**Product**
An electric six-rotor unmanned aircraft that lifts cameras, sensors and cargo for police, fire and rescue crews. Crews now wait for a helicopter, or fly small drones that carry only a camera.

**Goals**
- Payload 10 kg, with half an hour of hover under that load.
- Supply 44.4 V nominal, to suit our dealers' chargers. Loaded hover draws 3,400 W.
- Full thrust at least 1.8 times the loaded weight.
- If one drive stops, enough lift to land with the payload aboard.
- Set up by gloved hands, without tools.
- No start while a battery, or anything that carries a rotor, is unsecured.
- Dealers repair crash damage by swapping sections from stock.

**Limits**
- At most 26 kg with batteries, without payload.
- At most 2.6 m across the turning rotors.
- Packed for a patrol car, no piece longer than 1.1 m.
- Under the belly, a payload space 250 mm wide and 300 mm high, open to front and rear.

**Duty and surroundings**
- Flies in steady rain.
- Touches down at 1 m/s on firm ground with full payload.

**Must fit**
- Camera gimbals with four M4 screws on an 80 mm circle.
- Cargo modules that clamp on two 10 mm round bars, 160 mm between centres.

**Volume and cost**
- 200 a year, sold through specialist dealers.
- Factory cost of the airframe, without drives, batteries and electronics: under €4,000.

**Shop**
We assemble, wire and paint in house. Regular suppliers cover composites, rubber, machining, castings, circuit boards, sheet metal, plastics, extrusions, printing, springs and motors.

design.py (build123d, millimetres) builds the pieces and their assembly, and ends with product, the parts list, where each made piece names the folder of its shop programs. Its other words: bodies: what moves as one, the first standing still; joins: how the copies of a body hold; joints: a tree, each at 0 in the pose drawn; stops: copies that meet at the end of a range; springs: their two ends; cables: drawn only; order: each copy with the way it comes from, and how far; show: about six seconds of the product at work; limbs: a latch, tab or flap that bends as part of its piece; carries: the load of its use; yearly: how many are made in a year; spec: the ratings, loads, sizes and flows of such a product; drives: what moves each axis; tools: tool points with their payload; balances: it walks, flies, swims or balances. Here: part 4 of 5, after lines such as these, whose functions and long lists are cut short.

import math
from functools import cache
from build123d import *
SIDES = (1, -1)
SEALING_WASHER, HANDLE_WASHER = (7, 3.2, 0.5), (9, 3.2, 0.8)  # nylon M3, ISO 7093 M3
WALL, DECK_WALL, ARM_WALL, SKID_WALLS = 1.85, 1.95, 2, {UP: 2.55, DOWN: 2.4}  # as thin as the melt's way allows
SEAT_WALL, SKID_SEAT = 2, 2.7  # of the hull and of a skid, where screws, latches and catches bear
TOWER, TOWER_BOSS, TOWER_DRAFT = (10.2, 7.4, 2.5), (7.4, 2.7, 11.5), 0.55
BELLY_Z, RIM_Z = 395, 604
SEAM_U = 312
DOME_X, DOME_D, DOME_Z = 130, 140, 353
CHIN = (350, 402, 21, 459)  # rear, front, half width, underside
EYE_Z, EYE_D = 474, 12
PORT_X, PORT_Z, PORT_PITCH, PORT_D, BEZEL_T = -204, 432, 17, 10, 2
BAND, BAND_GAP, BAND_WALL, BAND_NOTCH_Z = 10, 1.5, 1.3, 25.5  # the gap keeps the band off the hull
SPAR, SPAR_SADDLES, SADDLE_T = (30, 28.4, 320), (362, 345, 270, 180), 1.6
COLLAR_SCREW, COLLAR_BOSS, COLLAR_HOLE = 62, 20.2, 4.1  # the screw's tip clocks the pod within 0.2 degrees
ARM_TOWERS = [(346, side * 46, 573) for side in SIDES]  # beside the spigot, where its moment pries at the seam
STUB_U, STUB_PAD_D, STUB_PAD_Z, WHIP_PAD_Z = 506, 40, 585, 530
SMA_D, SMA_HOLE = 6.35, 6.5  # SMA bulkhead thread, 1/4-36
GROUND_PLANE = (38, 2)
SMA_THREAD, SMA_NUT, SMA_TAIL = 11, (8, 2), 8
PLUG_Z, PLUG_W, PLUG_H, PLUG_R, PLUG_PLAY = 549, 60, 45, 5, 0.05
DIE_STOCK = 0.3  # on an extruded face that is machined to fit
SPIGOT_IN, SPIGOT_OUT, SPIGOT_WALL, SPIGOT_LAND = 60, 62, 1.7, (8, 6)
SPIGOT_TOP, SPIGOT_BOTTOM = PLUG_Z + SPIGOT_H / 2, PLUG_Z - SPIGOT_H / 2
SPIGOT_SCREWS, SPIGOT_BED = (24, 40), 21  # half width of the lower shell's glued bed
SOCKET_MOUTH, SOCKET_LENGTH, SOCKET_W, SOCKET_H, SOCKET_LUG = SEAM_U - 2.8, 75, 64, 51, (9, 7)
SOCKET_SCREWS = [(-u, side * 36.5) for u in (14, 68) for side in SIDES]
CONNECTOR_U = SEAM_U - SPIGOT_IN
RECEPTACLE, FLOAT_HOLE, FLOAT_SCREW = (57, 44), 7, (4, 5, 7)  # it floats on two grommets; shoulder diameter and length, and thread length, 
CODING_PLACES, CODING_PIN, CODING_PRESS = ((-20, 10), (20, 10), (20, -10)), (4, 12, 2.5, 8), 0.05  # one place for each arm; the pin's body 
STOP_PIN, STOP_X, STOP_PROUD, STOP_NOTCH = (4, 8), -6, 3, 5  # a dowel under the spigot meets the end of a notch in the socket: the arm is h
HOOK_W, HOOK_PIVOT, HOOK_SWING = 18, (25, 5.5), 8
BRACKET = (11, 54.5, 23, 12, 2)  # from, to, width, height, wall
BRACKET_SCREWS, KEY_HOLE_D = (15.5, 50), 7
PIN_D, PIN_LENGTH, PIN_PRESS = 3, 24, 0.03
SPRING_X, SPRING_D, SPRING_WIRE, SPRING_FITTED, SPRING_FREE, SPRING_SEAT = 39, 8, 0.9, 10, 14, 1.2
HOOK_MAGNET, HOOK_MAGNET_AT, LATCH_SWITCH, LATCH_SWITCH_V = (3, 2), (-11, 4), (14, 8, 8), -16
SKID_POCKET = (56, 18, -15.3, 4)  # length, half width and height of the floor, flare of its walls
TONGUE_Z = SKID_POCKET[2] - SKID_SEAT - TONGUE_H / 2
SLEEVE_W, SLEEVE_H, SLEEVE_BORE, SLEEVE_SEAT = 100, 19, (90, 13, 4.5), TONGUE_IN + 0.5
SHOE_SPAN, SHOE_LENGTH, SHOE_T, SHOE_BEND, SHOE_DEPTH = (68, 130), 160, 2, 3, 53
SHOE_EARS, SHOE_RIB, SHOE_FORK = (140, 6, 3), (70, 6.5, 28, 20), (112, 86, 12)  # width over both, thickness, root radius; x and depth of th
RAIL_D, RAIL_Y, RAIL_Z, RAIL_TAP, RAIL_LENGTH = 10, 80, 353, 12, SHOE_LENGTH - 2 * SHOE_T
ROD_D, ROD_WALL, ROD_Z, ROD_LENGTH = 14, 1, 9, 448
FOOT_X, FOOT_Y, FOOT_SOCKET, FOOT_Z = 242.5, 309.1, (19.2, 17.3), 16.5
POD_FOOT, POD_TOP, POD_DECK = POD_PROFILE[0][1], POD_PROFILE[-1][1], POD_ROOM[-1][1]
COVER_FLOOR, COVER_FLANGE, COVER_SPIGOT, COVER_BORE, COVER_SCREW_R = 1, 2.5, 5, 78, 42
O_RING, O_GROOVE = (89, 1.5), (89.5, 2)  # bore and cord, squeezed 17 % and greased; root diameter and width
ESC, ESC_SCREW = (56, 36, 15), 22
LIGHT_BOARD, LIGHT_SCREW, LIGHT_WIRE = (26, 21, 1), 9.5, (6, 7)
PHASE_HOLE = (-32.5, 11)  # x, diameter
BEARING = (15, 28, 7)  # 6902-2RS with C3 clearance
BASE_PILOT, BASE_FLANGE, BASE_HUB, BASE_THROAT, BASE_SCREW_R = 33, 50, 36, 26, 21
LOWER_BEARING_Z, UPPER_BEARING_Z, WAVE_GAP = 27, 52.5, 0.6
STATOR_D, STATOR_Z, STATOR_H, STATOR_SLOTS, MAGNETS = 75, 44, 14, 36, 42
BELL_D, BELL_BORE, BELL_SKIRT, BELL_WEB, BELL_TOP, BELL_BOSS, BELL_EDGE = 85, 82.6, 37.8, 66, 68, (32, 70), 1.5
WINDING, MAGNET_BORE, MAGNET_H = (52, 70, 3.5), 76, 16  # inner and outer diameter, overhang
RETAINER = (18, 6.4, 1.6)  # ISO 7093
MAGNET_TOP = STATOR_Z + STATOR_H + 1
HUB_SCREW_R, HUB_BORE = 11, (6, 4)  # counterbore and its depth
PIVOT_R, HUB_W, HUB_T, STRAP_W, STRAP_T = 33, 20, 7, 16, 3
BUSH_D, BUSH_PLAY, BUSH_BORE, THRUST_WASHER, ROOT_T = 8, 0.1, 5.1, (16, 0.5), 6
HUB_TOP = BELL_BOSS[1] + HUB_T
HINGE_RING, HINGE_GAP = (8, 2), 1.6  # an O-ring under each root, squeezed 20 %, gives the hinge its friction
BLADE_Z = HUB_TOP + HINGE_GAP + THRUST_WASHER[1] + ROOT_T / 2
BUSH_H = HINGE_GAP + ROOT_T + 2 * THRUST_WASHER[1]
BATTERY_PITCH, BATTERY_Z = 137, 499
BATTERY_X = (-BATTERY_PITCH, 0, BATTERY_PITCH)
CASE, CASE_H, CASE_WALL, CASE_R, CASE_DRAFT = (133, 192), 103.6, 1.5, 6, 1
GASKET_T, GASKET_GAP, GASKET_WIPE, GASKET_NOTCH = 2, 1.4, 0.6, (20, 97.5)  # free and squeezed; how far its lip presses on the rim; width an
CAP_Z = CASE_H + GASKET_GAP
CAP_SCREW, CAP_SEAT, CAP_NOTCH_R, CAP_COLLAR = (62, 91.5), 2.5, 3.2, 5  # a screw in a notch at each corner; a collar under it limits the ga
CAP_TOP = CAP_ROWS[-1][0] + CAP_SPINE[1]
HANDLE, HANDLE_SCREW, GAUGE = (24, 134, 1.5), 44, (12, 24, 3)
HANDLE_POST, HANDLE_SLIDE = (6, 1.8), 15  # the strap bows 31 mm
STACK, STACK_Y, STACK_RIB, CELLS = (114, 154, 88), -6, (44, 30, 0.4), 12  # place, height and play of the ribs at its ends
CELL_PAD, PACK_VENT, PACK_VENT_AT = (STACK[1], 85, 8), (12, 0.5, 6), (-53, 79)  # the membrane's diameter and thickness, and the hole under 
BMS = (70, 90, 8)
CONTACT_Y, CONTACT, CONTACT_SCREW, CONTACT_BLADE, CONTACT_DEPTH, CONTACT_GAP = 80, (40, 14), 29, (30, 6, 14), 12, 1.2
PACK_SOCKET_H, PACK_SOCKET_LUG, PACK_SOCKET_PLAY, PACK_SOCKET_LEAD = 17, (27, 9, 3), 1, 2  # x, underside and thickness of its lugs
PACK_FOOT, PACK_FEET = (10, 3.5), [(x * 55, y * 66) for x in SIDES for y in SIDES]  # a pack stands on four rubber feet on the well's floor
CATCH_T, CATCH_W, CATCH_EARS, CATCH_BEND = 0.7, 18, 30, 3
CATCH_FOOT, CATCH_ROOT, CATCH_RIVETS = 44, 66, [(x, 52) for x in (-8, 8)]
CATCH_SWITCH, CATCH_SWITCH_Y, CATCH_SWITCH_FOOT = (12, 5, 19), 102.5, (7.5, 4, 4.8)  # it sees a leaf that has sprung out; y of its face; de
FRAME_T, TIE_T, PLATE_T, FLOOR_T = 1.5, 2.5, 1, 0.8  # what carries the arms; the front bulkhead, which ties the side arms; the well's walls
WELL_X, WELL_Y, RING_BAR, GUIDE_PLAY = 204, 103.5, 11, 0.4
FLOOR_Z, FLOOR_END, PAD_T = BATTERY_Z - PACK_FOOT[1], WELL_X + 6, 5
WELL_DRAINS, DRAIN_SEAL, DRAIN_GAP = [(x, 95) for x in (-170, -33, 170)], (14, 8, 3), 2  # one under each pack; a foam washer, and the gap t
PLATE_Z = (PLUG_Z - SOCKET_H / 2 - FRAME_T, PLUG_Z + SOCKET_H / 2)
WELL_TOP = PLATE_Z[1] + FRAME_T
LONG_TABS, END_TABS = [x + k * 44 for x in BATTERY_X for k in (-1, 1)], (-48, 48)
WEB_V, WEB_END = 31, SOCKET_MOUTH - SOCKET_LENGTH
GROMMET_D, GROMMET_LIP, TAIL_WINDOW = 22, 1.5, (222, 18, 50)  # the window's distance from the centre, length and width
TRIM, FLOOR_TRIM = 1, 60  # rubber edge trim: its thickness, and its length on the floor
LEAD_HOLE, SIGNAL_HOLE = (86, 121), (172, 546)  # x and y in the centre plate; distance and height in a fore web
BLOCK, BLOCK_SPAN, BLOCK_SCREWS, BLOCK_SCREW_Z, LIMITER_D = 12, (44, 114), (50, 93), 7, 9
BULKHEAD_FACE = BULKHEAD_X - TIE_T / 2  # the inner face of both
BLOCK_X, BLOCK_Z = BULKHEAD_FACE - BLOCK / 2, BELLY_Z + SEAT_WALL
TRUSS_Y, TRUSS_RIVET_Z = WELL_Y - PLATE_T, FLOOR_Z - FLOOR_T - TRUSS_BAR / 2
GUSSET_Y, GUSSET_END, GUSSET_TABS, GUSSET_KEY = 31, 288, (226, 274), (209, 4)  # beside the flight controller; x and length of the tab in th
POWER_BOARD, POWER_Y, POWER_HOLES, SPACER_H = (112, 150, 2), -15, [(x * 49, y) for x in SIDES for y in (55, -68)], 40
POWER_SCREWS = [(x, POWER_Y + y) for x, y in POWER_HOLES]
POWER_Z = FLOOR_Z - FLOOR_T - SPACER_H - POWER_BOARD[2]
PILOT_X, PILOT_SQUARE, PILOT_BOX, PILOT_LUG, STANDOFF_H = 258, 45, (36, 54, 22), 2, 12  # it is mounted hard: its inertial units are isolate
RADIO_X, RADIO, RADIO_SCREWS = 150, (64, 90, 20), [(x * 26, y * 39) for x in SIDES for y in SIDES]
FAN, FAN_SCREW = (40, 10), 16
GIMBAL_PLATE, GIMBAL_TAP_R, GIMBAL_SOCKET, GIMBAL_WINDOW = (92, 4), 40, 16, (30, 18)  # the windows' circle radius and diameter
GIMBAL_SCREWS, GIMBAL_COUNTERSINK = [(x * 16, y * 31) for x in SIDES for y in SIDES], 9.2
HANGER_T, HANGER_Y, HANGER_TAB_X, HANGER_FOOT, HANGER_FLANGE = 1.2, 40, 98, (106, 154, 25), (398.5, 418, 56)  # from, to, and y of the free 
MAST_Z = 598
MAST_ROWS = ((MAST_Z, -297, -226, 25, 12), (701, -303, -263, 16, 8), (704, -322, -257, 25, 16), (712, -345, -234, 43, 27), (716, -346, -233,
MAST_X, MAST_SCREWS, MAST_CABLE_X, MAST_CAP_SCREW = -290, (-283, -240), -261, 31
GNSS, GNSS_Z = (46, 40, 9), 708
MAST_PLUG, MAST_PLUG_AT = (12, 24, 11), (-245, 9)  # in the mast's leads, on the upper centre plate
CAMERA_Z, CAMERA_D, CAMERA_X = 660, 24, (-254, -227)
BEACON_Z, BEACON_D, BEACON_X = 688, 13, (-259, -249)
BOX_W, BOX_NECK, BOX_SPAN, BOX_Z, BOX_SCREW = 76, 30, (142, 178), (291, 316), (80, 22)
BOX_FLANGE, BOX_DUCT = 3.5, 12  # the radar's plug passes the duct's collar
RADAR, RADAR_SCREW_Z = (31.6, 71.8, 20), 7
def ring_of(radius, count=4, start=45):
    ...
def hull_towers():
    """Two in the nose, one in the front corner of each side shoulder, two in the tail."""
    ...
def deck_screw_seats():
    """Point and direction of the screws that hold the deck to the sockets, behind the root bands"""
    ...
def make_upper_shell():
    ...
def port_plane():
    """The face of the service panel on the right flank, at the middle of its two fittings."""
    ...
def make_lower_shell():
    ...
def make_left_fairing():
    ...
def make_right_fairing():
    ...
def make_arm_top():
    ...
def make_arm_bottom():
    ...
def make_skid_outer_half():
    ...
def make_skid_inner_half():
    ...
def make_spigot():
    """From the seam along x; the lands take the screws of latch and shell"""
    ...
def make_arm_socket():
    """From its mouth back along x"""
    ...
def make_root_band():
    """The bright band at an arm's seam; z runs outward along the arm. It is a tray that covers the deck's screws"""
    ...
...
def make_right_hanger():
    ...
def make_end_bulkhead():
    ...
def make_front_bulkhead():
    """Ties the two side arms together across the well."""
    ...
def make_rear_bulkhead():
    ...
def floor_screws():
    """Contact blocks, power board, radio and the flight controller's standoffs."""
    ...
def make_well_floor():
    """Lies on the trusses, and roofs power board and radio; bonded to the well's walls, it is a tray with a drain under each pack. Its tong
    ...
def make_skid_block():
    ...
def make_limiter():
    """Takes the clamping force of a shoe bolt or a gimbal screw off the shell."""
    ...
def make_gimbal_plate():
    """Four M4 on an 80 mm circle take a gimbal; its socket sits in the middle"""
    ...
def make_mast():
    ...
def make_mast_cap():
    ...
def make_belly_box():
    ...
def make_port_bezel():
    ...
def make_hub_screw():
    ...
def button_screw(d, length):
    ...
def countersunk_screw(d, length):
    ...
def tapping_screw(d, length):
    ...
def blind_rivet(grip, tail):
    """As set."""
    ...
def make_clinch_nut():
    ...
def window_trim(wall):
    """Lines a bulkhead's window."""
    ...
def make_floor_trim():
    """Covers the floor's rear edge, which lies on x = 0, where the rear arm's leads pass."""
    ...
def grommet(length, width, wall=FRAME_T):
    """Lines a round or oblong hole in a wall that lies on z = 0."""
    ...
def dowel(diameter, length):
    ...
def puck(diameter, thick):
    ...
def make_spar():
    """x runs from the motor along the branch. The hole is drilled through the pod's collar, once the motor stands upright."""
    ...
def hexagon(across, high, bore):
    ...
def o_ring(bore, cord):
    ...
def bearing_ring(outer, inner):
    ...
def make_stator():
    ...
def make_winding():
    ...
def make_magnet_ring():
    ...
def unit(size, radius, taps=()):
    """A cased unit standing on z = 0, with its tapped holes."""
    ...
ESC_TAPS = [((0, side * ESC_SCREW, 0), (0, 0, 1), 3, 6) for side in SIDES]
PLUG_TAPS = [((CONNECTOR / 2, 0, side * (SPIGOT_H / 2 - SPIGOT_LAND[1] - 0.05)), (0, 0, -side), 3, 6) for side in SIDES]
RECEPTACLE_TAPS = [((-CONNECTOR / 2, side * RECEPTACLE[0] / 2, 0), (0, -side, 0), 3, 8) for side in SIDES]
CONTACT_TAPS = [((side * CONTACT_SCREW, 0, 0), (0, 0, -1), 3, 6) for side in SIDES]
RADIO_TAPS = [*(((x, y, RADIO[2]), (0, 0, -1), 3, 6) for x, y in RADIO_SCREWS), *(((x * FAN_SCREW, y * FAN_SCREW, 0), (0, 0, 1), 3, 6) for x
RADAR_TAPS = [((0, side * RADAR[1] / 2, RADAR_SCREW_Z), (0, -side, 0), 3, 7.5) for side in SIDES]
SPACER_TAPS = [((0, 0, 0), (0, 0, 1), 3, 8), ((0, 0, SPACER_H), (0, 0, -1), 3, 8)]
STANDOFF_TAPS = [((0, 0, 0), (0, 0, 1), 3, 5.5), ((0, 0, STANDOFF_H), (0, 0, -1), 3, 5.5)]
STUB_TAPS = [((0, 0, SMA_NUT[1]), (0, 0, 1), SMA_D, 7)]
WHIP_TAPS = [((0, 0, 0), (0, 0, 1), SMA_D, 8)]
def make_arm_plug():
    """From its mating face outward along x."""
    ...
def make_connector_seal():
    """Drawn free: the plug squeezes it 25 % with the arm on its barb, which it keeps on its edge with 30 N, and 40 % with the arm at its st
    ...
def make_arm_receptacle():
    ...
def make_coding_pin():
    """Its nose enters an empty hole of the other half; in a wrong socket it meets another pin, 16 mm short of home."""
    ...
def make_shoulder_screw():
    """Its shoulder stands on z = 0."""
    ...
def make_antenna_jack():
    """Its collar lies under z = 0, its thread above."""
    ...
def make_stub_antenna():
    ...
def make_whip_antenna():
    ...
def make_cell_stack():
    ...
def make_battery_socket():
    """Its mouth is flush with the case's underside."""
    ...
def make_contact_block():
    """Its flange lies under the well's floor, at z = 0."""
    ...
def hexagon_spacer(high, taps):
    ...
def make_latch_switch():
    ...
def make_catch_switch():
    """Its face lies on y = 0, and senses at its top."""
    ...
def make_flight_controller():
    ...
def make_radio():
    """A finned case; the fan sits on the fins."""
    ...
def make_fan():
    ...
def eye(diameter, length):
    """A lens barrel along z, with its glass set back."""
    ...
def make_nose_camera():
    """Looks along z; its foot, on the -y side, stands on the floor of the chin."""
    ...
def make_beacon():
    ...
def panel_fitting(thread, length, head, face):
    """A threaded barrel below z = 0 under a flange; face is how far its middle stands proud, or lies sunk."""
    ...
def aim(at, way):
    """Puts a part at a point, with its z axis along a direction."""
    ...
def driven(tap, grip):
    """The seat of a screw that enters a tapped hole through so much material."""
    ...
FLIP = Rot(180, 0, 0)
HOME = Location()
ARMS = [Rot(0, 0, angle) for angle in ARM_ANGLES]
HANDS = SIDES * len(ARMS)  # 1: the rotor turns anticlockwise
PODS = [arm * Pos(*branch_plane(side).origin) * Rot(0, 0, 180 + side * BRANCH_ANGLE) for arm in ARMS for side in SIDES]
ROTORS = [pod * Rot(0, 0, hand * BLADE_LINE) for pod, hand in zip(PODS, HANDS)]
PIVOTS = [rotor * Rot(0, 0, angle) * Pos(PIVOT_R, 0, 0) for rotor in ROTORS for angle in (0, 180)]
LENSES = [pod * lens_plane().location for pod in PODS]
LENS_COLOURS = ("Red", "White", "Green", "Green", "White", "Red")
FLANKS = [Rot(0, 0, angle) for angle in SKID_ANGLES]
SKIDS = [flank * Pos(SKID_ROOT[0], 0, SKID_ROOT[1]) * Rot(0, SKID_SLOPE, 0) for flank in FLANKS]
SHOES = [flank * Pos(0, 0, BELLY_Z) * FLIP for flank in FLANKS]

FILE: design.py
LATCHES = [*(arm * Pos(SEAM_U, 0, SPIGOT_TOP + ARM_WALL) for arm in ARMS), *(skid * Pos(0, 0, SKID_POCKET[2]) for skid in SKIDS)]
JACKS = [arm * jack for arm in ARMS for jack in (Pos(STUB_U, 0, STUB_PAD_Z - ARM_WALL), Pos(STUB_U, 0, WHIP_PAD_Z + ARM_WALL) * FLIP)]
PACKS = [Pos(x, 0, BATTERY_Z) for x in BATTERY_X]
CATCHES = [pack * catch_plane(side).location for pack in PACKS for side in SIDES]
ENDS = [HOME, Rot(0, 0, 180)]
BLOCKS = [end * Pos(BLOCK_X, 0, BLOCK_Z) * face for end in ENDS for face in (HOME, Rot(0, 0, 180))]
SOCKETS = [arm * Pos(SOCKET_MOUTH, 0, PLUG_Z) for arm in ARMS]
WEBS = {(k, v): arm * Pos(0, v + FRAME_T / 2, PLUG_Z) * Plane.XZ.location for k, arm in enumerate(ARMS) for v in (WEB_V, -WEB_V)}
AFT_WEBS, FORE_WEBS, TAIL_WEBS = ([WEBS[key] for key in keys] for keys in (((0, -WEB_V), (2, WEB_V)), ((0, WEB_V), (2, -WEB_V)), ((1, WEB_V), (1, -WEB_V))))
GROMMETS = [*(Pos(LEAD_HOLE[0], side * LEAD_HOLE[1], PLATE_Z[0]) for side in SIDES), *(place * Pos(SIGNAL_HOLE[0], SIGNAL_HOLE[1] - PLUG_Z, 0) for place in FORE_WEBS)]
BULKHEAD_AT = [end * Pos(BULKHEAD_FACE, 0, BLOCK_Z) * Plane.YZ.location for end in ENDS]
# The first two also hold the hangers
BLOCK_SEATS = [end * aim((BULKHEAD_FACE + grip, side * y, BLOCK_Z + BLOCK_SCREW_Z), (1, 0, 0))
               for end, grips in zip(ENDS, ((TIE_T + HANGER_T, TIE_T), (FRAME_T, FRAME_T))) for y, grip in zip(BLOCK_SCREWS, grips) for side in SIDES]
CONNECTORS = [arm * Pos(CONNECTOR_U, 0, PLUG_Z) for arm in ARMS]
BANDS = [arm * Pos(SEAM_U + BAND_GAP, 0, PLUG_Z) * Plane.YZ.location for arm in ARMS]
LATCH_SWITCHES = [*(arm * Pos(SEAM_U + HOOK_MAGNET_AT[0], LATCH_SWITCH_V, PLUG_Z + SOCKET_H / 2) for arm in ARMS),
                  *(skid * Pos(HOOK_MAGNET_AT[0], LATCH_SWITCH_V, TONGUE_Z + SLEEVE_H / 2) for skid in SKIDS)]
CATCH_SWITCHES = [Pos(x, 0, WELL_TOP) * end * Pos(0, CATCH_SWITCH_Y, 0) for x in BATTERY_X for end in ENDS]
CELL_PADS = [pack * Pos(0, STACK_Y, CASE_WALL + STACK[2] - CELL_PAD[1] / 2) * end * Plane.YZ.offset(STACK[0] / 2).location for pack in PACKS for end in ENDS]
# Each arm's plug has a pin in one place, and its receptacle has pins in the two others
CODING = [connector * aim((0, *CODING_PLACES[(k + n) % len(ARMS)]), (1 if n else -1, 0, 0)) for k, connector in enumerate(CONNECTORS) for n in range(len(ARMS))]
SHOE_SEATS = [shoe * Pos(x, y, 0) for shoe in SHOES for x, y, _ in shoe_bolts()]
GIMBAL_SEATS = [Pos(DOME_X + x, y, DOME_Z) for x, y in GIMBAL_SCREWS]
PORTS = [port_plane().location * Pos(0, side * PORT_PITCH / 2, 0) for side in SIDES]
UNDER_FLOOR = FLOOR_Z - FLOOR_T
POWER_AT = Pos(0, POWER_Y, POWER_Z)
RADIO_AT = Pos(RADIO_X, 0, UNDER_FLOOR - RADIO[2])
PILOT_AT = Pos(PILOT_X, 0, FLOOR_Z + STANDOFF_H)
RADAR_AT = FLANKS[0] * Pos(sum(BOX_SPAN) / 2, 0, BOX_Z[0])
GIMBAL_AT = Pos(DOME_X, 0, DOME_Z - GIMBAL_PLATE[1])
NOSE_CAMERA_AT = Pos(CHIN[1] - 14, 0, EYE_Z) * Plane.YZ.location
RIDGE_Z = CAP_Z + CAP_TOP
COVER_Z = POD_FOOT - COVER_FLANGE
COVER_SEAT = COVER_Z - SEALING_WASHER[2]
STRAP_Z = HUB_TOP + BUSH_H
CONTACT_SCREWS, _, FLOOR_RADIO_SCREWS, STANDOFFS = floor_screws()


if __name__ == "__main__":
    upper_shell, lower_shell, left_fairing, right_fairing = make_upper_shell(), make_lower_shell(), make_left_fairing(), make_right_fairing()
    lower_plate, upper_plate, longeron, truss = make_lower_centre_plate(), make_upper_centre_plate(), make_longeron(), make_truss()
    well_floor, tray_gusset, left_hanger, right_hanger = make_well_floor(), make_tray_gusset(), make_left_hanger(), make_right_hanger()
    well_pad, drain_seal, pack_gasket, cell_pad = make_well_pad(), make_drain_seal(), make_pack_gasket(), make_cell_pad()
    aft_web, fore_web, tail_web, skid_block, limiter = make_aft_web(), make_fore_web(), make_tail_web(), make_skid_block(), make_limiter()
    end_bulkhead, front_bulkhead, rear_bulkhead = make_end_bulkhead(), make_front_bulkhead(), make_rear_bulkhead()
    arm_socket, spigot, root_band, arm_top, arm_bottom = make_arm_socket(), make_spigot(), make_root_band(), make_arm_top(), make_arm_bottom()
    latch_bracket, latch_hook, latch_spring, latch_pin = make_latch_bracket(), make_latch_hook(), make_latch_spring(), dowel(PIN_D, PIN_LENGTH)
    skid_outer, skid_inner, skid_tongue, elbow, skid_rod = make_skid_outer_half(), make_skid_inner_half(), make_skid_tongue(), make_elbow(), make_skid_rod()
    shoe_plate, shoe_sleeve, payload_rail, gimbal_plate = make_shoe_plate(), make_shoe_sleeve(), make_payload_rail(), make_gimbal_plate()
    pod, pod_cover, lens, light_board, power_board = make_pod(), make_pod_cover(), make_lens(), make_light_board(), make_power_board()
    motor_base, motor_shaft, motor_bell, bearing_spacer = make_motor_base(), make_motor_shaft(), make_motor_bell(), make_bearing_spacer()
    hub_bar, hub_strap, pivot_bush = make_hub_bar(), make_hub_strap(), make_pivot_bush()
    anticlockwise_blade, clockwise_blade = make_anticlockwise_blade(), make_clockwise_blade()
    battery_case, battery_cap, battery_handle, battery_catch = make_battery_case(), make_battery_cap(), make_battery_handle(), make_battery_catch()
    mast, mast_cap, belly_box, port_bezel, ground_plane = make_mast(), make_mast_cap(), make_belly_box(), make_port_bezel(), make_ground_plane()

    stator, winding, magnet_ring, cover_seal, hinge_ring = make_stator(), make_winding(), make_magnet_ring(), o_ring(*O_RING), o_ring(*HINGE_RING)
    frame_grommet, tail_grommet, phase_grommet = grommet(GROMMET_D, GROMMET_D), grommet(TAIL_WINDOW[2], TAIL_WINDOW[1]), grommet(PHASE_HOLE[1], PHASE_HOLE[1], POD_TOP - POD_DECK)
    float_grommet, front_trim, rear_trim, floor_trim = grommet(FLOAT_HOLE, FLOAT_HOLE, (SOCKET_W - PLUG_W) / 2), window_trim(TIE_T), window_trim(FRAME_T), make_floor_trim()
    inner_ring, outer_ring = bearing_ring(19.2, BEARING[0]), bearing_ring(BEARING[1], 19.6)
    preload_washer, retaining_washer = ring(BEARING[1] - 0.4, 22, WAVE_GAP), ring(*RETAINER)
    thrust_washer = ring(THRUST_WASHER[0], BUSH_D + 0.2, THRUST_WASHER[1])
    sealing_washer, handle_washer, clinch_nut, coding_pin = ring(*SEALING_WASHER), ring(*HANDLE_WASHER), make_clinch_nut(), make_coding_pin()
    speed_controller, radar = unit((ESC[1], ESC[0], ESC[2]), 3, ESC_TAPS), unit(RADAR, 1.5, RADAR_TAPS)
    arm_plug, arm_receptacle, antenna_jack, jack_nut = make_arm_plug(), make_arm_receptacle(), make_antenna_jack(), hexagon(*SMA_NUT, SMA_D)
    stub_antenna, whip_antenna, satellite_receiver, mast_plug = make_stub_antenna(), make_whip_antenna(), unit(GNSS, 4), unit(MAST_PLUG, 1.5)
    cell_stack, pack_manager, pack_gauge, pack_socket = make_cell_stack(), unit(BMS, 2), unit(GAUGE, 1.5), make_battery_socket()
    contact_block, flight_controller, radio, fan = make_contact_block(), make_flight_controller(), make_radio(), make_fan()
    spacer, standoff, pack_foot, pack_vent = hexagon_spacer(SPACER_H, SPACER_TAPS), hexagon_spacer(STANDOFF_H, STANDOFF_TAPS), puck(*PACK_FOOT), puck(*PACK_VENT[:2])
    spar, stop_pin, connector_seal, hook_magnet = make_spar(), dowel(*STOP_PIN), make_connector_seal(), puck(*HOOK_MAGNET)
    latch_switch, catch_switch = make_latch_switch(), make_catch_switch()
    nose_camera, mast_camera, beacon = make_nose_camera(), eye(CAMERA_D, CAMERA_X[1] - CAMERA_X[0]), make_beacon()
    power_button, data_socket = (panel_fitting(PORT_D, 16, (13, 2.5), face) for face in (1, -2))
    gimbal_socket, port_nut, gimbal_nut = panel_fitting(GIMBAL_SOCKET, 16, (21, 3), -2), hexagon(13, 2.5, PORT_D), hexagon(21, 3, GIMBAL_SOCKET)
    m3x5, m3x6, m3x8, m3x10, m3x14 = (button_screw(3, length) for length in (5, 6, 8, 10, 14))
    m2_5x4, m4x8, m4x10, m5x12, m5x18, m5x20, m6x12 = (button_screw(*size) for size in ((2.5, 4), (4, 8), (4, 10), (5, 12), (5, 18), (5, 20), (6, 12)))
    hub_screw, plug_screw, gimbal_screw, shoulder_screw = make_hub_screw(), countersunk_screw(3, 10), countersunk_screw(4, 12), make_shoulder_screw()
    small_screw, cap_screw, seam_screw = tapping_screw(2.9, 9.5), tapping_screw(2.9, 13), tapping_screw(3.5, 13)
    catch_rivet, frame_rivet = blind_rivet(CASE_WALL + CATCH_T, 4.3), blind_rivet(2 * PLATE_T, 2.5)

    assembly = Compound(children=[
        Location() * lower_shell,  # Lower shell-1
        Location() * upper_shell,  # Upper shell-1
        Location() * left_fairing,  # Left fairing-1
        Location() * right_fairing,  # Right fairing-1
        *[driven(seat, 0) * m3x8 for seat in deck_screw_seats()],  # Deck screw
        *[Pos(x, y, top - TOWER[2]) * FLIP * seam_screw for x, y, top in hull_towers()],  # Hull screw
        Pos(0, 0, PLATE_Z[0]) * lower_plate,  # Lower centre plate-1
        Pos(0, 0, PLATE_Z[1]) * upper_plate,  # Upper centre plate-1
        *[socket * arm_socket for socket in SOCKETS],  # Arm socket
        *[socket * Pos(u, v, 0) * face * Pos(0, 0, SOCKET_H / 2 + FRAME_T) * m4x8 for face in (FLIP, HOME) for socket in SOCKETS for u, v in SOCKET_SCREWS],  # Socket screw
        *[place * aft_web for place in AFT_WEBS],  # Aft web
        *[place * fore_web for place in FORE_WEBS],  # Fore web
        *[place * tail_web for place in TAIL_WEBS],  # Tail web
        *[Pos(0, y, FLOOR_Z) * Plane.XZ.location * longeron for y in (-WELL_Y, WELL_Y + PLATE_T)],  # Longeron
        *[end * Pos(WELL_X, 0, FLOOR_Z) * Plane.YZ.location * end_bulkhead for end in ENDS],  # End bulkhead
        Pos(0, 0, UNDER_FLOOR) * well_floor,  # Well floor-1
        *[Pos(0, side * GUSSET_Y + PLATE_T / 2, FLOOR_Z) * Plane.XZ.location * tray_gusset for side in SIDES],  # Tray gusset
        *[Pos(0, y, 0) * Plane.XZ.location * truss for y in (-TRUSS_Y, WELL_Y)],  # Truss
        *[aim((x, -side * (WELL_Y + PLATE_T), TRUSS_RIVET_Z), (0, -side, 0)) * frame_rivet for side in SIDES for x in LONG_TABS],  # Frame rivet
        BULKHEAD_AT[0] * front_bulkhead,  # Front bulkhead-1
        BULKHEAD_AT[1] * rear_bulkhead,  # Rear bulkhead-1
        BULKHEAD_AT[0] * front_trim,  # Front trim-1
        BULKHEAD_AT[1] * rear_trim,  # Rear trim-1
        Pos(-FLOOR_END, 0, UNDER_FLOOR) * floor_trim,  # Floor trim-1
        *[place * skid_block for place in BLOCKS],  # Skid block
        *[seat * m4x10 for seat in BLOCK_SEATS],  # Block screw
        Location() * left_hanger,  # Left hanger-1
        Location() * right_hanger,  # Right hanger-1
        *[seat * Pos(0, 0, SEAT_WALL + HANGER_T) * clinch_nut for seat in GIMBAL_SEATS],  # Clinch nut
        *[place * frame_grommet for place in GROMMETS],  # Frame grommet
        *[Pos(-TAIL_WINDOW[0], 0, z) * tail_grommet for z in PLATE_Z],  # Tail grommet
        *[connector * arm_receptacle for connector in CONNECTORS],  # Arm receptacle
        *[connector * connector_seal for connector in CONNECTORS],  # Connector seal
        *[place * latch_switch for place in LATCH_SWITCHES],  # Latch switch
        *[place * catch_switch for place in CATCH_SWITCHES],  # Catch switch
        *[place * coding_pin for place in CODING],  # Coding pin
        *[connector * driven(tap, GROMMET_LIP) * float_grommet for connector in CONNECTORS for tap in RECEPTACLE_TAPS],  # Float grommet
        *[connector * driven(tap, 0) * shoulder_screw for connector in CONNECTORS for tap in RECEPTACLE_TAPS],  # Receptacle screw
        *[Pos(x, CONTACT_Y, UNDER_FLOOR) * contact_block for x in BATTERY_X],  # Contact block
        *[Pos(x, y, FLOOR_Z) * m3x6 for x, y in (*CONTACT_SCREWS, *POWER_SCREWS, *FLOOR_RADIO_SCREWS)],  # Floor screw
        *[Pos(x, CONTACT_Y, FLOOR_Z) * well_pad for x in BATTERY_X],  # Well pad
        *[Pos(pack + x, y, FLOOR_Z) * pack_foot for pack in BATTERY_X for x, y in PACK_FEET],  # Pack foot
        *[Pos(x, y, UNDER_FLOOR - DRAIN_SEAL[2]) * drain_seal for x, y in WELL_DRAINS],  # Drain seal
        *[Pos(x, y, UNDER_FLOOR - SPACER_H) * spacer for x, y in POWER_SCREWS],  # Spacer
        POWER_AT * power_board,  # Power board-1
        *[Pos(x, y, POWER_Z) * FLIP * m3x8 for x, y in POWER_SCREWS],  # Board screw
        RADIO_AT * radio,  # Radio-1
        RADIO_AT * FLIP * fan,  # Fan-1
        *[RADIO_AT * driven(tap, FAN[1]) * m3x14 for tap in RADIO_TAPS[-4:]],  # Fan screw
        *[Pos(x, y, FLOOR_Z) * standoff for x, y in STANDOFFS],  # Standoff
        *[Pos(x, y, UNDER_FLOOR) * FLIP * m3x5 for x, y in STANDOFFS],  # Standoff screw
        PILOT_AT * flight_controller,  # Flight controller-1
        *[Pos(x, y, FLOOR_Z + STANDOFF_H + PILOT_LUG) * m3x6 for x, y in STANDOFFS],  # Lug screw
        NOSE_CAMERA_AT * nose_camera,  # Nose camera-1
        GIMBAL_AT * gimbal_plate,  # Gimbal plate-1
        *[seat * Pos(0, 0, -GIMBAL_PLATE[1]) * FLIP * gimbal_screw for seat in GIMBAL_SEATS],  # Gimbal screw
        GIMBAL_AT * FLIP * gimbal_socket,  # Gimbal socket-1
        Pos(DOME_X, 0, DOME_Z) * gimbal_nut,  # Gimbal nut-1
        port_plane().location * port_bezel,  # Port bezel-1
        PORTS[0] * Pos(0, 0, BEZEL_T) * power_button,  # Power button-1
        PORTS[1] * Pos(0, 0, BEZEL_T) * data_socket,  # Data socket-1
        *[port * Pos(0, 0, -WALL - 0.03) * FLIP * port_nut for port in PORTS],  # Port nut
        Location() * mast,  # Mast-1
        Location() * mast_cap,  # Mast cap-1
        *[Pos(x, 0, MAST_Z - SEAT_WALL) * FLIP * small_screw for x in MAST_SCREWS],  # Mast screw
        *[Pos(MAST_X, side * MAST_CAP_SCREW, MAST_ROWS[-1][0] - 3) * FLIP * small_screw for side in SIDES],  # Mast cap screw
        Pos(MAST_X, 0, GNSS_Z) * satellite_receiver,  # Satellite receiver-1
        aim((CAMERA_X[0], 0, CAMERA_Z), (1, 0, 0)) * mast_camera,  # Mast camera-1
        aim((BEACON_X[0], 0, BEACON_Z), (1, 0, 0)) * beacon,  # Beacon-1
        Pos(*MAST_PLUG_AT, WELL_TOP) * mast_plug,  # Mast plug-1
        *[shoe * shoe_plate for shoe in SHOES],  # Shoe plate
        *[flank * shoe_sleeve for flank in FLANKS],  # Shoe sleeve
        *[place * limiter for place in (*(seat * FLIP for seat in SHOE_SEATS), *GIMBAL_SEATS)],  # Limiter
        *[seat * Pos(0, 0, SHOE_T + SHOE_EARS[1]) * m5x20 for seat in SHOE_SEATS],  # Shoe bolt
        *[shoe * aim((RAIL_Y, 0, BELLY_Z - RAIL_Z), (0, 1, 0)) * payload_rail for shoe in SHOES],  # Payload rail
        *[shoe * aim((RAIL_Y, side * SHOE_LENGTH / 2, BELLY_Z - RAIL_Z), (0, side, 0)) * m5x12 for shoe in SHOES for side in SIDES],  # Rail screw
        FLANKS[0] * belly_box,  # Belly box-1
        *[SHOES[0] * Pos(BOX_SCREW[0], side * BOX_SCREW[1], SHOE_T + BOX_FLANGE) * small_screw for side in SIDES],  # Box screw
        RADAR_AT * radar,  # Radar altimeter-1
        *[RADAR_AT * driven(tap, (BOX_W - RADAR[1]) / 2) * m3x8 for tap in RADAR_TAPS],  # Radar screw

        *[arm * arm_bottom for arm in ARMS],  # Arm bottom
        *[arm * arm_top for arm in ARMS],  # Arm top
        *[place * spar for place in PODS],  # Spar
        *[arm * Pos(SEAM_U, 0, PLUG_Z) * spigot for arm in ARMS],  # Spigot
        *[arm * Pos(SEAM_U + u, 0, SPIGOT_BOTTOM - ARM_WALL) * FLIP * m3x8 for arm in ARMS for u in SPIGOT_SCREWS],  # Spigot screw
        *[arm * Pos(x, y, top - TOWER[2]) * FLIP * seam_screw for arm in ARMS for x, y, top in ARM_TOWERS],  # Arm screw
        *[band * root_band for band in BANDS],  # Root band
        *[arm * Pos(SEAM_U + STOP_X, 0, SPIGOT_BOTTOM + DIE_STOCK - STOP_PROUD) * stop_pin for arm in ARMS],  # Stop pin
        *[connector * arm_plug for connector in CONNECTORS],  # Arm plug
        *[connector * driven(tap, SPIGOT_LAND[1] - DIE_STOCK + 0.05) * plug_screw for connector in CONNECTORS for tap in PLUG_TAPS],  # Plug screw
        *[jack * antenna_jack for jack in JACKS],  # Antenna jack
        *[jack * Pos(0, 0, ARM_WALL) * ground_plane for jack in JACKS[::2]],  # Ground plane
        *[jack * Pos(0, 0, ARM_WALL + GROUND_PLANE[1] * (k % 2 == 0)) * jack_nut for k, jack in enumerate(JACKS)],  # Jack nut
        *[jack * Pos(0, 0, ARM_WALL + GROUND_PLANE[1]) * stub_antenna for jack in JACKS[::2]],  # Stub antenna
        *[jack * Pos(0, 0, ARM_WALL + SMA_NUT[1]) * whip_antenna for jack in JACKS[1::2]],  # Whip antenna
        *[latch * latch_bracket for latch in LATCHES],  # Latch bracket
        *[latch * latch_hook for latch in LATCHES],  # Latch hook
        *[latch * aim((HOOK_MAGNET_AT[0], -HOOK_W / 2, HOOK_MAGNET_AT[1]), (0, 1, 0)) * hook_magnet for latch in LATCHES],  # Hook magnet
        *[latch * Pos(SPRING_X, 0, SPRING_SEAT) * latch_spring for latch in LATCHES],  # Latch spring
        *[latch * aim((HOOK_PIVOT[0], -PIN_LENGTH / 2, HOOK_PIVOT[1]), (0, 1, 0)) * latch_pin for latch in LATCHES],  # Latch pin
        *[latch * Pos(x, 0, BRACKET[4]) * m3x10 for latch in LATCHES for x in BRACKET_SCREWS],  # Latch screw

        *[place * pod for place in PODS],  # Pod
        *[place * Pos(COLLAR_SCREW, 0, COLLAR_BOSS) * m4x8 for place in PODS],  # Collar screw
        *[place * Pos(PHASE_HOLE[0], 0, POD_DECK) * phase_grommet for place in PODS],  # Phase grommet
        *[place * Pos(0, 0, POD_FOOT) * pod_cover for place in PODS],  # Pod cover
        *[place * Pos(0, 0, POD_FOOT + COVER_SPIGOT / 2) * cover_seal for place in PODS],  # Cover seal

        *[place * Pos(x, y, COVER_SEAT) * sealing_washer for place in PODS for x, y in cover_holes()],  # Sealing washer
        *[place * Pos(x, y, COVER_SEAT) * FLIP * m3x14 for place in PODS for x, y in ring_of(COVER_SCREW_R)],  # Cover screw
        *[place * Pos(0, 0, COVER_Z + COVER_FLOOR) * speed_controller for place in PODS],  # Speed controller
        *[place * Pos(0, side * ESC_SCREW, COVER_SEAT) * FLIP * m3x6 for place in PODS for side in SIDES],  # Controller screw
        *[place * light_board for place in LENSES],  # Light board
        *[place * Pos(side * LIGHT_SCREW, 0, LIGHT_BOARD[2]) * m2_5x4 for place in LENSES for side in SIDES],  # Light screw
        *[place * lens for place, colour in zip(LENSES, LENS_COLOURS) if colour == "Red"],  # Red lens
        *[place * lens for place, colour in zip(LENSES, LENS_COLOURS) if colour == "White"],  # White lens
        *[place * lens for place, colour in zip(LENSES, LENS_COLOURS) if colour == "Green"],  # Green lens
        *[place * motor_base for place in PODS],  # Motor base
        *[place * Pos(x, y, POD_DECK) * FLIP * m4x8 for place in PODS for x, y in ring_of(BASE_SCREW_R)],  # Motor screw
        *[place * Pos(0, 0, STATOR_Z) * stator for place in PODS],  # Stator
        *[place * Pos(0, 0, STATOR_Z) * winding for place in PODS],  # Winding
        *[place * Pos(0, 0, UPPER_BEARING_Z - WAVE_GAP) * preload_washer for place in PODS],  # Preload washer
        *[place * Pos(0, 0, z) * outer_ring for place in PODS for z in (LOWER_BEARING_Z, UPPER_BEARING_Z)],  # Bearing outer ring
        *[rotor * Pos(0, 0, z) * inner_ring for rotor in ROTORS for z in (LOWER_BEARING_Z, UPPER_BEARING_Z)],  # Bearing inner ring
        *[rotor * Pos(0, 0, LOWER_BEARING_Z + BEARING[2]) * bearing_spacer for rotor in ROTORS],  # Bearing spacer
        *[rotor * motor_shaft for rotor in ROTORS],  # Motor shaft
        *[rotor * Pos(0, 0, LOWER_BEARING_Z - RETAINER[2]) * retaining_washer for rotor in ROTORS],  # Retaining washer
        *[rotor * Pos(0, 0, LOWER_BEARING_Z - RETAINER[2]) * FLIP * m6x12 for rotor in ROTORS],  # Retaining screw
        *[rotor * motor_bell for rotor in ROTORS],  # Motor bell
        *[rotor * Pos(0, 0, MAGNET_TOP - MAGNET_H) * magnet_ring for rotor in ROTORS],  # Magnet ring
        *[rotor * Pos(0, 0, BELL_BOSS[1]) * hub_bar for rotor in ROTORS],  # Hub bar
        *[rotor * Pos(x, y, HUB_TOP - HUB_BORE[1]) * hub_screw for rotor in ROTORS for x, y in ring_of(HUB_SCREW_R)],  # Hub screw
        *[pivot * Pos(0, 0, HUB_TOP) * pivot_bush for pivot in PIVOTS],  # Pivot bush
        *[pivot * Pos(0, 0, z) * thrust_washer for pivot in PIVOTS for z in (HUB_TOP + HINGE_GAP, BLADE_Z + ROOT_T / 2)],  # Thrust washer
        *[pivot * Pos(0, 0, HUB_TOP + HINGE_GAP / 2) * hinge_ring for pivot in PIVOTS],  # Hinge ring
        *[pivot * Pos(0, 0, BLADE_Z) * anticlockwise_blade for k, pivot in enumerate(PIVOTS) if HANDS[k // 2] == 1],  # Anticlockwise blade
        *[pivot * Pos(0, 0, BLADE_Z) * clockwise_blade for k, pivot in enumerate(PIVOTS) if HANDS[k // 2] == -1],  # Clockwise blade
        *[rotor * Pos(0, 0, STRAP_Z) * hub_strap for rotor in ROTORS],  # Hub strap
        *[pivot * Pos(0, 0, STRAP_Z + STRAP_T) * m5x18 for pivot in PIVOTS],  # Pivot screw

        *[skid * skid_inner for skid in SKIDS],  # Skid inner half
        *[skid * skid_outer for skid in SKIDS],  # Skid outer half
        *[skid * Pos(0, 0, TONGUE_Z) * skid_tongue for skid in SKIDS],  # Skid tongue
        *[Pos(0, -side * FOOT_Y, 0) * end * Pos(FOOT_X, 0, 0) * elbow for side in SIDES for end in ENDS],  # Elbow
        *[aim((0, -side * FOOT_Y, ROD_Z), (1, 0, 0)) * skid_rod for side in SIDES],  # Skid rod

        *[pack * battery_case for pack in PACKS],  # Battery case
        *[pack * Pos(0, 0, CAP_Z) * battery_cap for pack in PACKS],  # Battery cap
        *[pack * Pos(0, 0, CASE_H + (GASKET_GAP - GASKET_T) / 2) * pack_gasket for pack in PACKS],  # Pack gasket
        *[pack * Pos(x, y, CAP_Z + CAP_SEAT) * cap_screw for pack in PACKS for x, y in cap_screws()],  # Cap screw
        *[pack * Pos(*PACK_VENT_AT, CASE_WALL) * pack_vent for pack in PACKS],  # Pack vent
        *[pack * Pos(0, STACK_Y, CASE_WALL) * cell_stack for pack in PACKS],  # Cell stack
        *[place * cell_pad for place in CELL_PADS],  # Cell pad
        *[pack * Pos(0, STACK_Y, CASE_WALL + STACK[2]) * pack_manager for pack in PACKS],  # Pack manager
        *[pack * Pos(0, CONTACT_Y, 0) * pack_socket for pack in PACKS],  # Pack socket
        *[pack * Pos(side * PACK_SOCKET_LUG[0], CONTACT_Y, sum(PACK_SOCKET_LUG[1:])) * small_screw for pack in PACKS for side in SIDES],  # Pack screw
        *[pack * Pos(0, 0, RIDGE_Z) * pack_gauge for pack in PACKS],  # Pack gauge
        *[pack * Pos(0, 0, RIDGE_Z) * battery_handle for pack in PACKS],  # Battery handle
        *[pack * Pos(0, side * HANDLE_SCREW, RIDGE_Z + HANDLE_POST[1]) * handle_washer for pack in PACKS for side in SIDES],  # Handle washer
        *[pack * Pos(0, side * HANDLE_SCREW, RIDGE_Z + HANDLE_POST[1] + HANDLE_WASHER[2]) * small_screw for pack in PACKS for side in SIDES],  # Handle screw
        *[place * battery_catch for place in CATCHES],  # Battery catch
        *[place * Pos(x, y, CATCH_T) * catch_rivet for place in CATCHES for x, y in CATCH_RIVETS],  # Rivet
    ])


# ---------------------------------------------------------------- The product

ARM_NAMES, SKID_NAMES = ("right arm", "rear arm", "left arm"), ("right skid", "left skid")
PLUGGED = (*ARM_NAMES, *SKID_NAMES)
ABOVE, BELOW, OUTWARD, INWARD = (0, 0, 1), (0, 0, -1), (1, 0, 0), (-1, 0, 0)


def point(place, at=(0, 0, 0)):
    return [round(v, 3) for v in (place * Pos(*at)).position]


def way(place, direction):
    return [round(v, 5) for v in (place * Pos(*direction)).position - place.position]


def one(name, k=0):
    return f"{name}-{k + 1}"


def each(name, count, k=0):
    """The copies that belong to unit k, where each unit has so many."""
    return [one(name, k * count + n) for n in range(count)]


def put(copies, direction, travel, place=HOME):
    return {"put": [copies] if isinstance(copies, str) else copies, "from": way(place, direction), "travel": travel}


def group(name, first, *steps):
    return {"group": name, "steps": [{"put": [first]}, *steps]}


def blade(k):
    return one(("Anticlockwise blade", "Clockwise blade")[k // 2 % 2], k // 4 * 2 + k % 2)


def lens_of(k):
    return one(f"{LENS_COLOURS[k]} lens", k // 3)


def made(material, finish, *names):
    return {name: {"folder": name.lower().replace(" ", "_"), "material": material, "finish": finish} for name in names}


def standard(size, *names, finish="blackened steel"):
    """Fasteners are stainless, and most are blackened."""
    return {name: {"bought": size, "material": "stainless steel 316", "finish": finish} for name in names}


def bought(name, grams, material="PC-ABS", finish="black plastic", taps=(), pitch=0.5, male=False):
    threads = [{"male": male, "d": d, "pitch": pitch, "from": list(at), "to": list(Vector(at) + Vector(along) * depth)} for at, along, d, depth in taps]
    return {"bought": name, "material": material, "finish": finish, "grams": grams, **({"threads": threads} if threads else {})}


GUNMETAL, BLACK, CLEAR_ANODISED, BLACK_PLASTIC = "#4b4c50 paint", "#222224 anodised aluminium", "#b9bbbe anodised aluminium", "#232325 plastic"
SMA_PITCH = 25.4 / 36
PIECES = {
    **made("ABS", GUNMETAL, "Upper shell", "Lower shell"),
    **made("ASA", "#85868a paint", "Root band"),
    **made("PA6-GF30", GUNMETAL, "Arm top", "Arm bottom", "Skid outer half", "Skid inner half"),
    **made("PPS-GF40", "#333335 plastic", "Anticlockwise blade", "Clockwise blade"),
    **made("PA12", GUNMETAL, "Left fairing", "Right fairing", "Belly box"),
    **made("PA12", BLACK_PLASTIC, "Mast", "Mast cap", "Elbow", "Port bezel"),
    **made("PC-ABS V0", BLACK_PLASTIC, "Battery case", "Battery cap"),
    **{f"{colour} lens": {"folder": "lens", "material": "PC", "finish": f"{tint} plastic"} for colour, tint in (("Red", "#e0141e"), ("White", "#e6e6e6"), ("Green", "#14c85a"))},
    **made("aluminium 7075-T6", CLEAR_ANODISED, "Lower centre plate", "Upper centre plate", "Aft web", "Fore web", "Tail web", "Longeron", "Truss", "End bulkhead", "Front bulkhead", "Rear bulkhead",
           "Well floor", "Tray gusset", "Motor shaft"),
    **made("aluminium 7075-T6", BLACK, "Hub bar", "Hub strap", "Latch hook", "Shoe sleeve"),
    **made("aluminium 6061-T6", CLEAR_ANODISED, "Arm socket", "Spigot", "Skid block"),
    **made("aluminium 6061-T6", "aluminium", "Limiter", "Bearing spacer"),
    **made("aluminium 6063-T6", CLEAR_ANODISED, "Skid tongue"),
    **made("aluminium 6061-T6", BLACK, "Latch bracket", "Ground plane", "Payload rail", "Gimbal plate", "Skid rod", "Pod cover", "Motor base", "Motor bell"),
    **made("aluminium 5052-H32", BLACK, "Shoe plate"),
    **made("aluminium 5052-H32", "aluminium", "Left hanger", "Right hanger"),
    **made("aluminium A380", "#2a2a2c paint", "Pod"),
    **made("stainless steel 303", "stainless steel", "Pivot bush"),
    **made("stainless steel 304", "stainless steel", "Latch spring"),
    **made("stainless spring steel 301", "stainless steel", "Battery catch"),
    **made("PP", BLACK_PLASTIC, "Battery handle"),
    **made("foam", "black foam", "Well pad", "Drain seal", "Pack gasket", "Cell pad"),
    **made("FR4", "green", "Power board", "Light board"),
    **standard("ISO7380 M2.5x4", "Light screw"),
    **standard("ISO7380 M3x5", "Standoff screw"),
    **standard("ISO7380 M3x6", "Floor screw", "Lug screw", "Controller screw"),
    **standard("ISO7380 M3x8", "Deck screw", "Board screw", "Radar screw", "Spigot screw"),
    **standard("ISO7380 M3x10", "Latch screw"),
    **standard("ISO7380 M3x14", "Fan screw", "Cover screw"),
    **standard("ISO7380 M4x8", "Socket screw", "Collar screw", "Motor screw"),
    **standard("ISO7380 M4x10", "Block screw"),
    **standard("ISO7380 M5x12", "Rail screw"),
    **standard("ISO7380 M5x18", "Pivot screw", finish="stainless steel"),
    **standard("ISO7380 M5x20", "Shoe bolt"),
    **standard("ISO7380 M6x12", "Retaining screw"),
    **standard("ISO4762 M3x12", "Hub screw"),
    **standard("ISO10642 M3x10", "Plug screw"),
    **standard("ISO10642 M4x12", "Gimbal screw"),
    **standard("TAPPING 2.9x9.5", "Mast screw", "Mast cap screw", "Handle screw", "Pack screw", "Box screw"),
    **standard("TAPPING 2.9x13", "Cap screw", finish="stainless steel"),
    **standard("TAPPING 3.5x13", "Hull screw", "Arm screw"),
    **standard(f"ISO2338 {PIN_D}x{PIN_LENGTH}", "Latch pin"),
    **standard("ISO2338 {}x{}".format(*STOP_PIN), "Stop pin", finish="stainless steel"),
    "Hook magnet": {"bought": "MAGNET {}x{}".format(*HOOK_MAGNET)},
    "Spar": bought("high-modulus carbon-epoxy torque tube {} x {} x {}, wound at 40 degrees, E 22 GPa, G 55 GPa".format(*SPAR), 37, "carbon-epoxy", "#1b1b1d plastic"),
    **standard("CLINCH M4", "Clinch nut", finish="stainless steel"),
    "Receptacle screw": bought("shoulder screw 4 x 5, M3", 1.6, "stainless steel 304", "stainless steel", [((0, 0, 0), BELOW, 3, FLOAT_SCREW[2])], male=True),
    "Sealing washer": {"bought": "NYLON M3", "finish": "black plastic"},
    "Rivet": {**bought("closed-end blind rivet ISO 15973 3.2 x 8", 0.3, "aluminium 5052-H32", "aluminium"), "set": True},
    "Frame rivet": {**bought("blind rivet ISO 15977 3.2 x 6", 0.25, "aluminium 5052-H32", "aluminium"), "set": True},
    "Bearing inner ring": {"bought": "BEARING 6902"},
    "Bearing outer ring": {"bought": "BEARING 6902"},
    **{name: {"bought": f"ORING {bore}x{cord}"} for name, (bore, cord) in (("Cover seal", O_RING), ("Hinge ring", HINGE_RING))},
    "Frame grommet": bought(f"rubber grommet for a {GROMMET_D} mm hole", 0.9, "rubber EPDM", "black rubber"),
    "Tail grommet": bought("rubber edge trim for 1.5 mm sheet, 135 long", 1.8, "rubber EPDM", "black rubber"),
    "Front trim": bought("rubber edge trim for 2.5 mm sheet, 360 long", 3.1, "rubber EPDM", "black rubber"),
    "Rear trim": bought("rubber edge trim for 1.5 mm sheet, 360 long", 2.7, "rubber EPDM", "black rubber"),
    "Floor trim": bought(f"rubber edge trim for 1 mm sheet, {FLOOR_TRIM} long", 0.6, "rubber EPDM", "black rubber"),
    "Float grommet": bought(f"rubber grommet for a {FLOAT_HOLE} mm hole", 0.3, "rubber EPDM", "black rubber"),
    "Phase grommet": bought(f"rubber grommet for an {PHASE_HOLE[1]} mm hole", 0.5, "silicone", "black rubber"),
    "Handle washer": bought("large washer ISO 7093 M3", 0.3, "stainless steel 304", "blackened steel"),
    "Preload washer": bought("wave spring washer for a 28 mm bearing", 1, "spring steel", "steel"),
    "Retaining washer": bought("large washer ISO 7093 M6", 3, "stainless steel 304", "stainless steel"),
    "Thrust washer": bought("PTFE thrust washer 8 x 16 x 0.5", 0.2, "PTFE"),
    "Stator": bought("frameless outrunner motor stator 75 x 14, 36 slots, 100 rpm/V, 44 V 1600 W", 150, "electrical steel M270-35A", "steel"),
    "Winding": bought("frameless outrunner motor stator 75 x 14, 36 slots, 100 rpm/V, 44 V 1600 W", 75, "copper", "copper"),
    "Magnet ring": bought("frameless outrunner rotor ring, 42 magnets on a steel yoke", 89, "mild steel S235", "nickel"),
    "Speed controller": bought("potted brushless speed controller 12S 60 A, 100 V switches, coasts above 54 V, CAN, with 12 V lamp output and keyed sockets", 62, "aluminium 6061-T6", BLACK, ESC_TAPS),
    "Arm plug": bought("sealed keyed blind-mate plug, 2 x 100 A, 2 coaxial, 4 signal contacts", 34, "PBT-GF30", taps=PLUG_TAPS),
    "Arm receptacle": bought("sealed keyed blind-mate receptacle, 2 x 100 A, 2 coaxial, 4 signal contacts", 38, "PBT-GF30", taps=RECEPTACLE_TAPS),
    "Connector seal": bought("silicone sponge face seal for the blind-mate receptacle, 50 kPa", 0.9, "foam", "black foam"),
    "Latch switch": bought("sealed Hall switch with lead, 5 V 0.02 W", 1.5, "PBT-GF30"),
    "Catch switch": bought("sealed flat inductive switch with lead, 3 mm range, 5 V 0.05 W", 2, "PBT-GF30"),
    "Coding pin": bought("connector coding pin 4 x 20", 0.3, "PBT-GF30"),
    "Mast plug": bought("sealed keyed in-line connector, 12 poles, 2 A", 3, "PBT-GF30"),
    "Antenna jack": bought("SMA bulkhead jack", 4, "brass C360", "gold", [((0, 0, 0), ABOVE, SMA_D, SMA_THREAD)], SMA_PITCH, True),
    "Jack nut": bought("SMA nut 1/4-36", 0.5, "brass C360", "blackened steel", [((0, 0, 0), ABOVE, SMA_D, SMA_NUT[1])], SMA_PITCH),
    "Stub antenna": bought("helical GNSS antenna, SMA", 22, taps=STUB_TAPS, pitch=SMA_PITCH),
    "Whip antenna": bought("whip antenna 1.4 GHz, SMA", 14, taps=WHIP_TAPS, pitch=SMA_PITCH),
    "Satellite receiver": bought("GNSS receiver with compass, CAN, 5 V 1 W", 32),
    "Cell stack": bought("lithium polymer cell stack 12S, 44.4 V 14 Ah", 2550, "aluminium 1050-H14", "aluminium"),
    "Pack manager": bought("battery management board 12S 120 A with protection, fuse, two-way 100 V switch, precharge, balancer and thermistor", 70, "FR4", "green"),
    "Pack vent": bought("membrane vent 12 mm on a self-adhesive polyester ring, watertight, bursts at 0.2 bar", 0.1, "PET", "white plastic"),
    "Pack foot": bought("self-adhesive rubber foot {} x {}, 70 Shore A".format(*PACK_FOOT), 0.3, "rubber EPDM", "black rubber"),
    "Pack gauge": bought("charge gauge with four LEDs and button, 3.3 V 0.05 W", 2, finish="#e6e6e6 plastic"),
    "Pack socket": bought("keyed blade socket, 2 x 100 A, 4 signal contacts", 14, "PBT-GF30"),
    "Contact block": bought("keyed blade plug, 2 x 100 A, 4 signal contacts", 24, "PBT-GF30", taps=CONTACT_TAPS),
    "Spacer": bought("hexagon spacer M3 x 40", 2.4, "aluminium 6061-T6", "aluminium", SPACER_TAPS),
    "Standoff": bought(f"hexagon spacer M3 x {STANDOFF_H}", 0.7, "aluminium 6061-T6", "aluminium", STANDOFF_TAPS),
    "Flight controller": bought("flight controller with three isolated inertial units, barometers, GNSS heading and keyed sockets, 5 V 4 W", 78, "aluminium 6061-T6", BLACK),
    "Radio": bought("data and video radio, three antennas, 12 V 12 W", 140, "aluminium 6061-T6", BLACK, RADIO_TAPS),
    "Fan": bought("fan 40 x 10, 12 V 1 W", 14),
    "Nose camera": bought("pilot's camera 19 mm, 5 V 1 W", 12),
    "Mast camera": bought("sealed bullet camera 24 mm, 5 V 1 W", 24),
    "Beacon": bought("sealed LED strobe 13 mm, 12 V 1 W", 3, "PC", "#3a3a3c plastic"),
    "Radar altimeter": bought("sealed radar altimeter 24 GHz, CAN, 5 V 1.5 W", 60, taps=RADAR_TAPS),
    "Power button": bought("sealed push button M10, 12 V 0.1 A", 6, "brass C360", "blackened steel", [((0, 0, 0), BELOW, PORT_D, 12)], 0.75, True),
    "Data socket": bought("sealed 4-pole panel socket M10", 6, "brass C360", "blackened steel", [((0, 0, 0), BELOW, PORT_D, 12)], 0.75, True),
    "Port nut": bought("panel nut M10 x 0.75", 1.5, "brass C360", "nickel", [((0, 0, 0), ABOVE, PORT_D, 2.5)], 0.75),
    "Gimbal socket": bought("sealed 12-pole panel socket M16", 16, "brass C360", "blackened steel", [((0, 0, 0), BELOW, GIMBAL_SOCKET, 13)], 1, True),
    "Gimbal nut": bought("panel nut M16 x 1", 4, "brass C360", "nickel", [((0, 0, 0), ABOVE, GIMBAL_SOCKET, 3)], 1)}


def counted(table, k):
    return [copy for name, count in table.items() for copy in each(name, count, k)]


POD_COPIES = {"Pod": 1, "Collar screw": 1, "Phase grommet": 1, "Pod cover": 1, "Cover seal": 1, "Sealing washer": 6, "Cover screw": 4, "Speed controller": 1, "Controller screw": 2, "Light board": 1, "Light screw": 2,
              "Motor base": 1, "Motor screw": 4, "Stator": 1, "Winding": 1, "Preload washer": 1, "Bearing outer ring": 2}
ROTOR_COPIES = {"Motor shaft": 1, "Bearing inner ring": 2, "Bearing spacer": 1, "Retaining washer": 1, "Retaining screw": 1, "Motor bell": 1, "Magnet ring": 1,
                "Hub bar": 1, "Hub screw": 4, "Pivot bush": 2, "Thrust washer": 4, "Hinge ring": 2, "Hub strap": 1, "Pivot screw": 2}
ARM_COPIES = {"Arm bottom": 1, "Arm top": 1, "Spar": 2, "Spigot": 1, "Stop pin": 1, "Spigot screw": 2, "Arm screw": 2, "Root band": 1, "Arm plug": 1, "Plug screw": 2,
              "Antenna jack": 2, "Ground plane": 1, "Jack nut": 2, "Stub antenna": 1, "Whip antenna": 1}
LATCH_COPIES = {"Latch bracket": 1, "Latch spring": 1, "Latch pin": 1, "Latch screw": 2}
SKID_COPIES = {"Skid inner half": 1, "Skid outer half": 1, "Skid tongue": 1, "Elbow": 2, "Skid rod": 1}
PACK_COPIES = {"Battery case": 1, "Battery cap": 1, "Pack gasket": 1, "Cap screw": 4, "Pack vent": 1, "Cell stack": 1, "Cell pad": 2,
               "Pack manager": 1, "Pack socket": 1, "Pack screw": 2, "Pack gauge": 1, "Battery handle": 1, "Handle washer": 2, "Handle screw": 2, "Battery catch": 2, "Rivet": 4}
BODIES = {
    "fuselage": ["Lower shell-1"],
    **{name: counted(ARM_COPIES, k) + counted(LATCH_COPIES, k) + [one("Coding pin", 3 * k)] + [copy for n in (2 * k, 2 * k + 1) for copy in (*counted(POD_COPIES, n), lens_of(n))]
       for k, name in enumerate(ARM_NAMES)},
    **{name: counted(SKID_COPIES, k) + counted(LATCH_COPIES, len(ARMS) + k) for k, name in enumerate(SKID_NAMES)},
    **{f"{name} hook": [one("Latch hook", k), one("Hook magnet", k)] for k, name in enumerate(PLUGGED)},
    **{f"rotor {k + 1}": counted(ROTOR_COPIES, k) for k in range(len(ROTORS))},
    **{f"blade {k + 1}": [blade(k)] for k in range(len(PIVOTS))},
    **{f"battery {k + 1}": counted(PACK_COPIES, k) for k in range(len(PACKS))}}


def pairs(kind, count, *names):
    """The same join in each of so many units."""
    return [[one(a, k), one(b, k), kind] for a, b in names for k in range(count)]


WEB_COPIES, BULKHEADS = [*each("Aft web", 2), *each("Fore web", 2), *each("Tail web", 2)], ["Front bulkhead-1", "Rear bulkhead-1"]
CENTRE_PLATES, HANGERS = ["Lower centre plate-1", "Upper centre plate-1"], ["Left hanger-1", "Right hanger-1"]
JOINS = [
    # Structural epoxy in the frame's tabs, round the well's floor, under the sockets, along the spars and in the lapped seams of arms and skids, whose nylon is abraded and primed
    # Machine screws have thread locker; the grommet of the phases, the fittings in the shells and the leads through the flanks have sealant; spigots, tongues and barbs are greased
    *([copy, plate_copy, "glue"] for copy in (*WEB_COPIES, *each("Arm socket", 3), *each("Longeron", 2), *each("End bulkhead", 2), *BULKHEADS) for plate_copy in CENTRE_PLATES),
    *([copy, "Well floor-1", "glue"] for copy in (*each("Longeron", 2), *each("End bulkhead", 2), *BULKHEADS, *each("Tray gusset", 2), *HANGERS, *each("Well pad", 3), *each("Pack foot", 12), *each("Drain seal", 3))),
    *([one("Truss", k), copy, "glue"] for k in range(2) for copy in (one("Longeron", k), *BULKHEADS)),
    *([one("Skid block", k), BULKHEADS[k // 2], "glue"] for k in range(4)),
    *([copy, CENTRE_PLATES[0], "glue"] for copy in each("Tray gusset", 2)),
    *([copy, CENTRE_PLATES[1], "glue"] for copy in ("Mast plug-1", *each("Catch switch", 6))), ["Floor trim-1", "Well floor-1", "glue"],
    *([one("Clinch nut", k), HANGERS[k % 2], "press"] for k in range(4)),
    *([one("Coding pin", k), one("Arm receptacle" if k % 3 else "Arm plug", k // 3), "press"] for k in range(len(CODING))),
    *pairs("glue", 3, ("Latch switch", "Arm socket"), ("Connector seal", "Arm receptacle")),
    *pairs("glue", 5, ("Hook magnet", "Latch hook")),
    *([one("Latch switch", len(ARMS) + k), one("Shoe sleeve", k), "glue"] for k in range(2)),
    *([copy, "Upper shell-1", "glue"] for copy in ("Left fairing-1", "Right fairing-1")),
    *([copy, "Lower shell-1", "glue"] for copy in ("Nose camera-1", *each("Limiter", 12))),
    *([copy, "Mast-1", "glue"] for copy in ("Satellite receiver-1", "Mast camera-1", "Beacon-1")),
    *pairs("glue", 3, ("Arm top", "Arm bottom"), ("Spigot", "Arm top"), ("Spigot", "Arm bottom"), ("Root band", "Spigot")),
    *([one("Spar", k), one(half, k // 2), "glue"] for k in range(6) for half in ("Arm top", "Arm bottom")),
    *pairs("glue", 2, ("Skid outer half", "Skid inner half"), ("Skid tongue", "Skid inner half"), ("Skid tongue", "Skid outer half")),
    *([one("Elbow", k), one(name, k // 2), "glue"] for k in range(4) for name in ("Skid rod", "Skid outer half", "Skid inner half")),
    *pairs("glue", 6, ("Pod", "Spar"), ("Stator", "Motor base"), ("Magnet ring", "Motor bell")),
    *([lens_of(k), one("Pod", k), "glue"] for k in range(6)),
    # Only the two middle cells are stuck to the case and to the manager, so that the stack swells freely both ways
    *pairs("glue", 3, ("Cell stack", "Battery case"), ("Pack manager", "Cell stack"), ("Pack gauge", "Battery cap"), ("Pack vent", "Battery case")),
    *([one("Cell pad", k), one("Cell stack", k // 2), "glue"] for k in range(6)),
    *pairs("press", 3, ("Stop pin", "Spigot")),
    *pairs("press", 5, ("Latch pin", "Latch bracket")),
    *([one("Bearing inner ring", k), one("Motor shaft", k // 2), "press"] for k in range(12)),
    *([one("Bearing outer ring", 2 * k), one("Motor base", k), "press"] for k in range(6))]

BLADE_FOLD = (-142, 145)
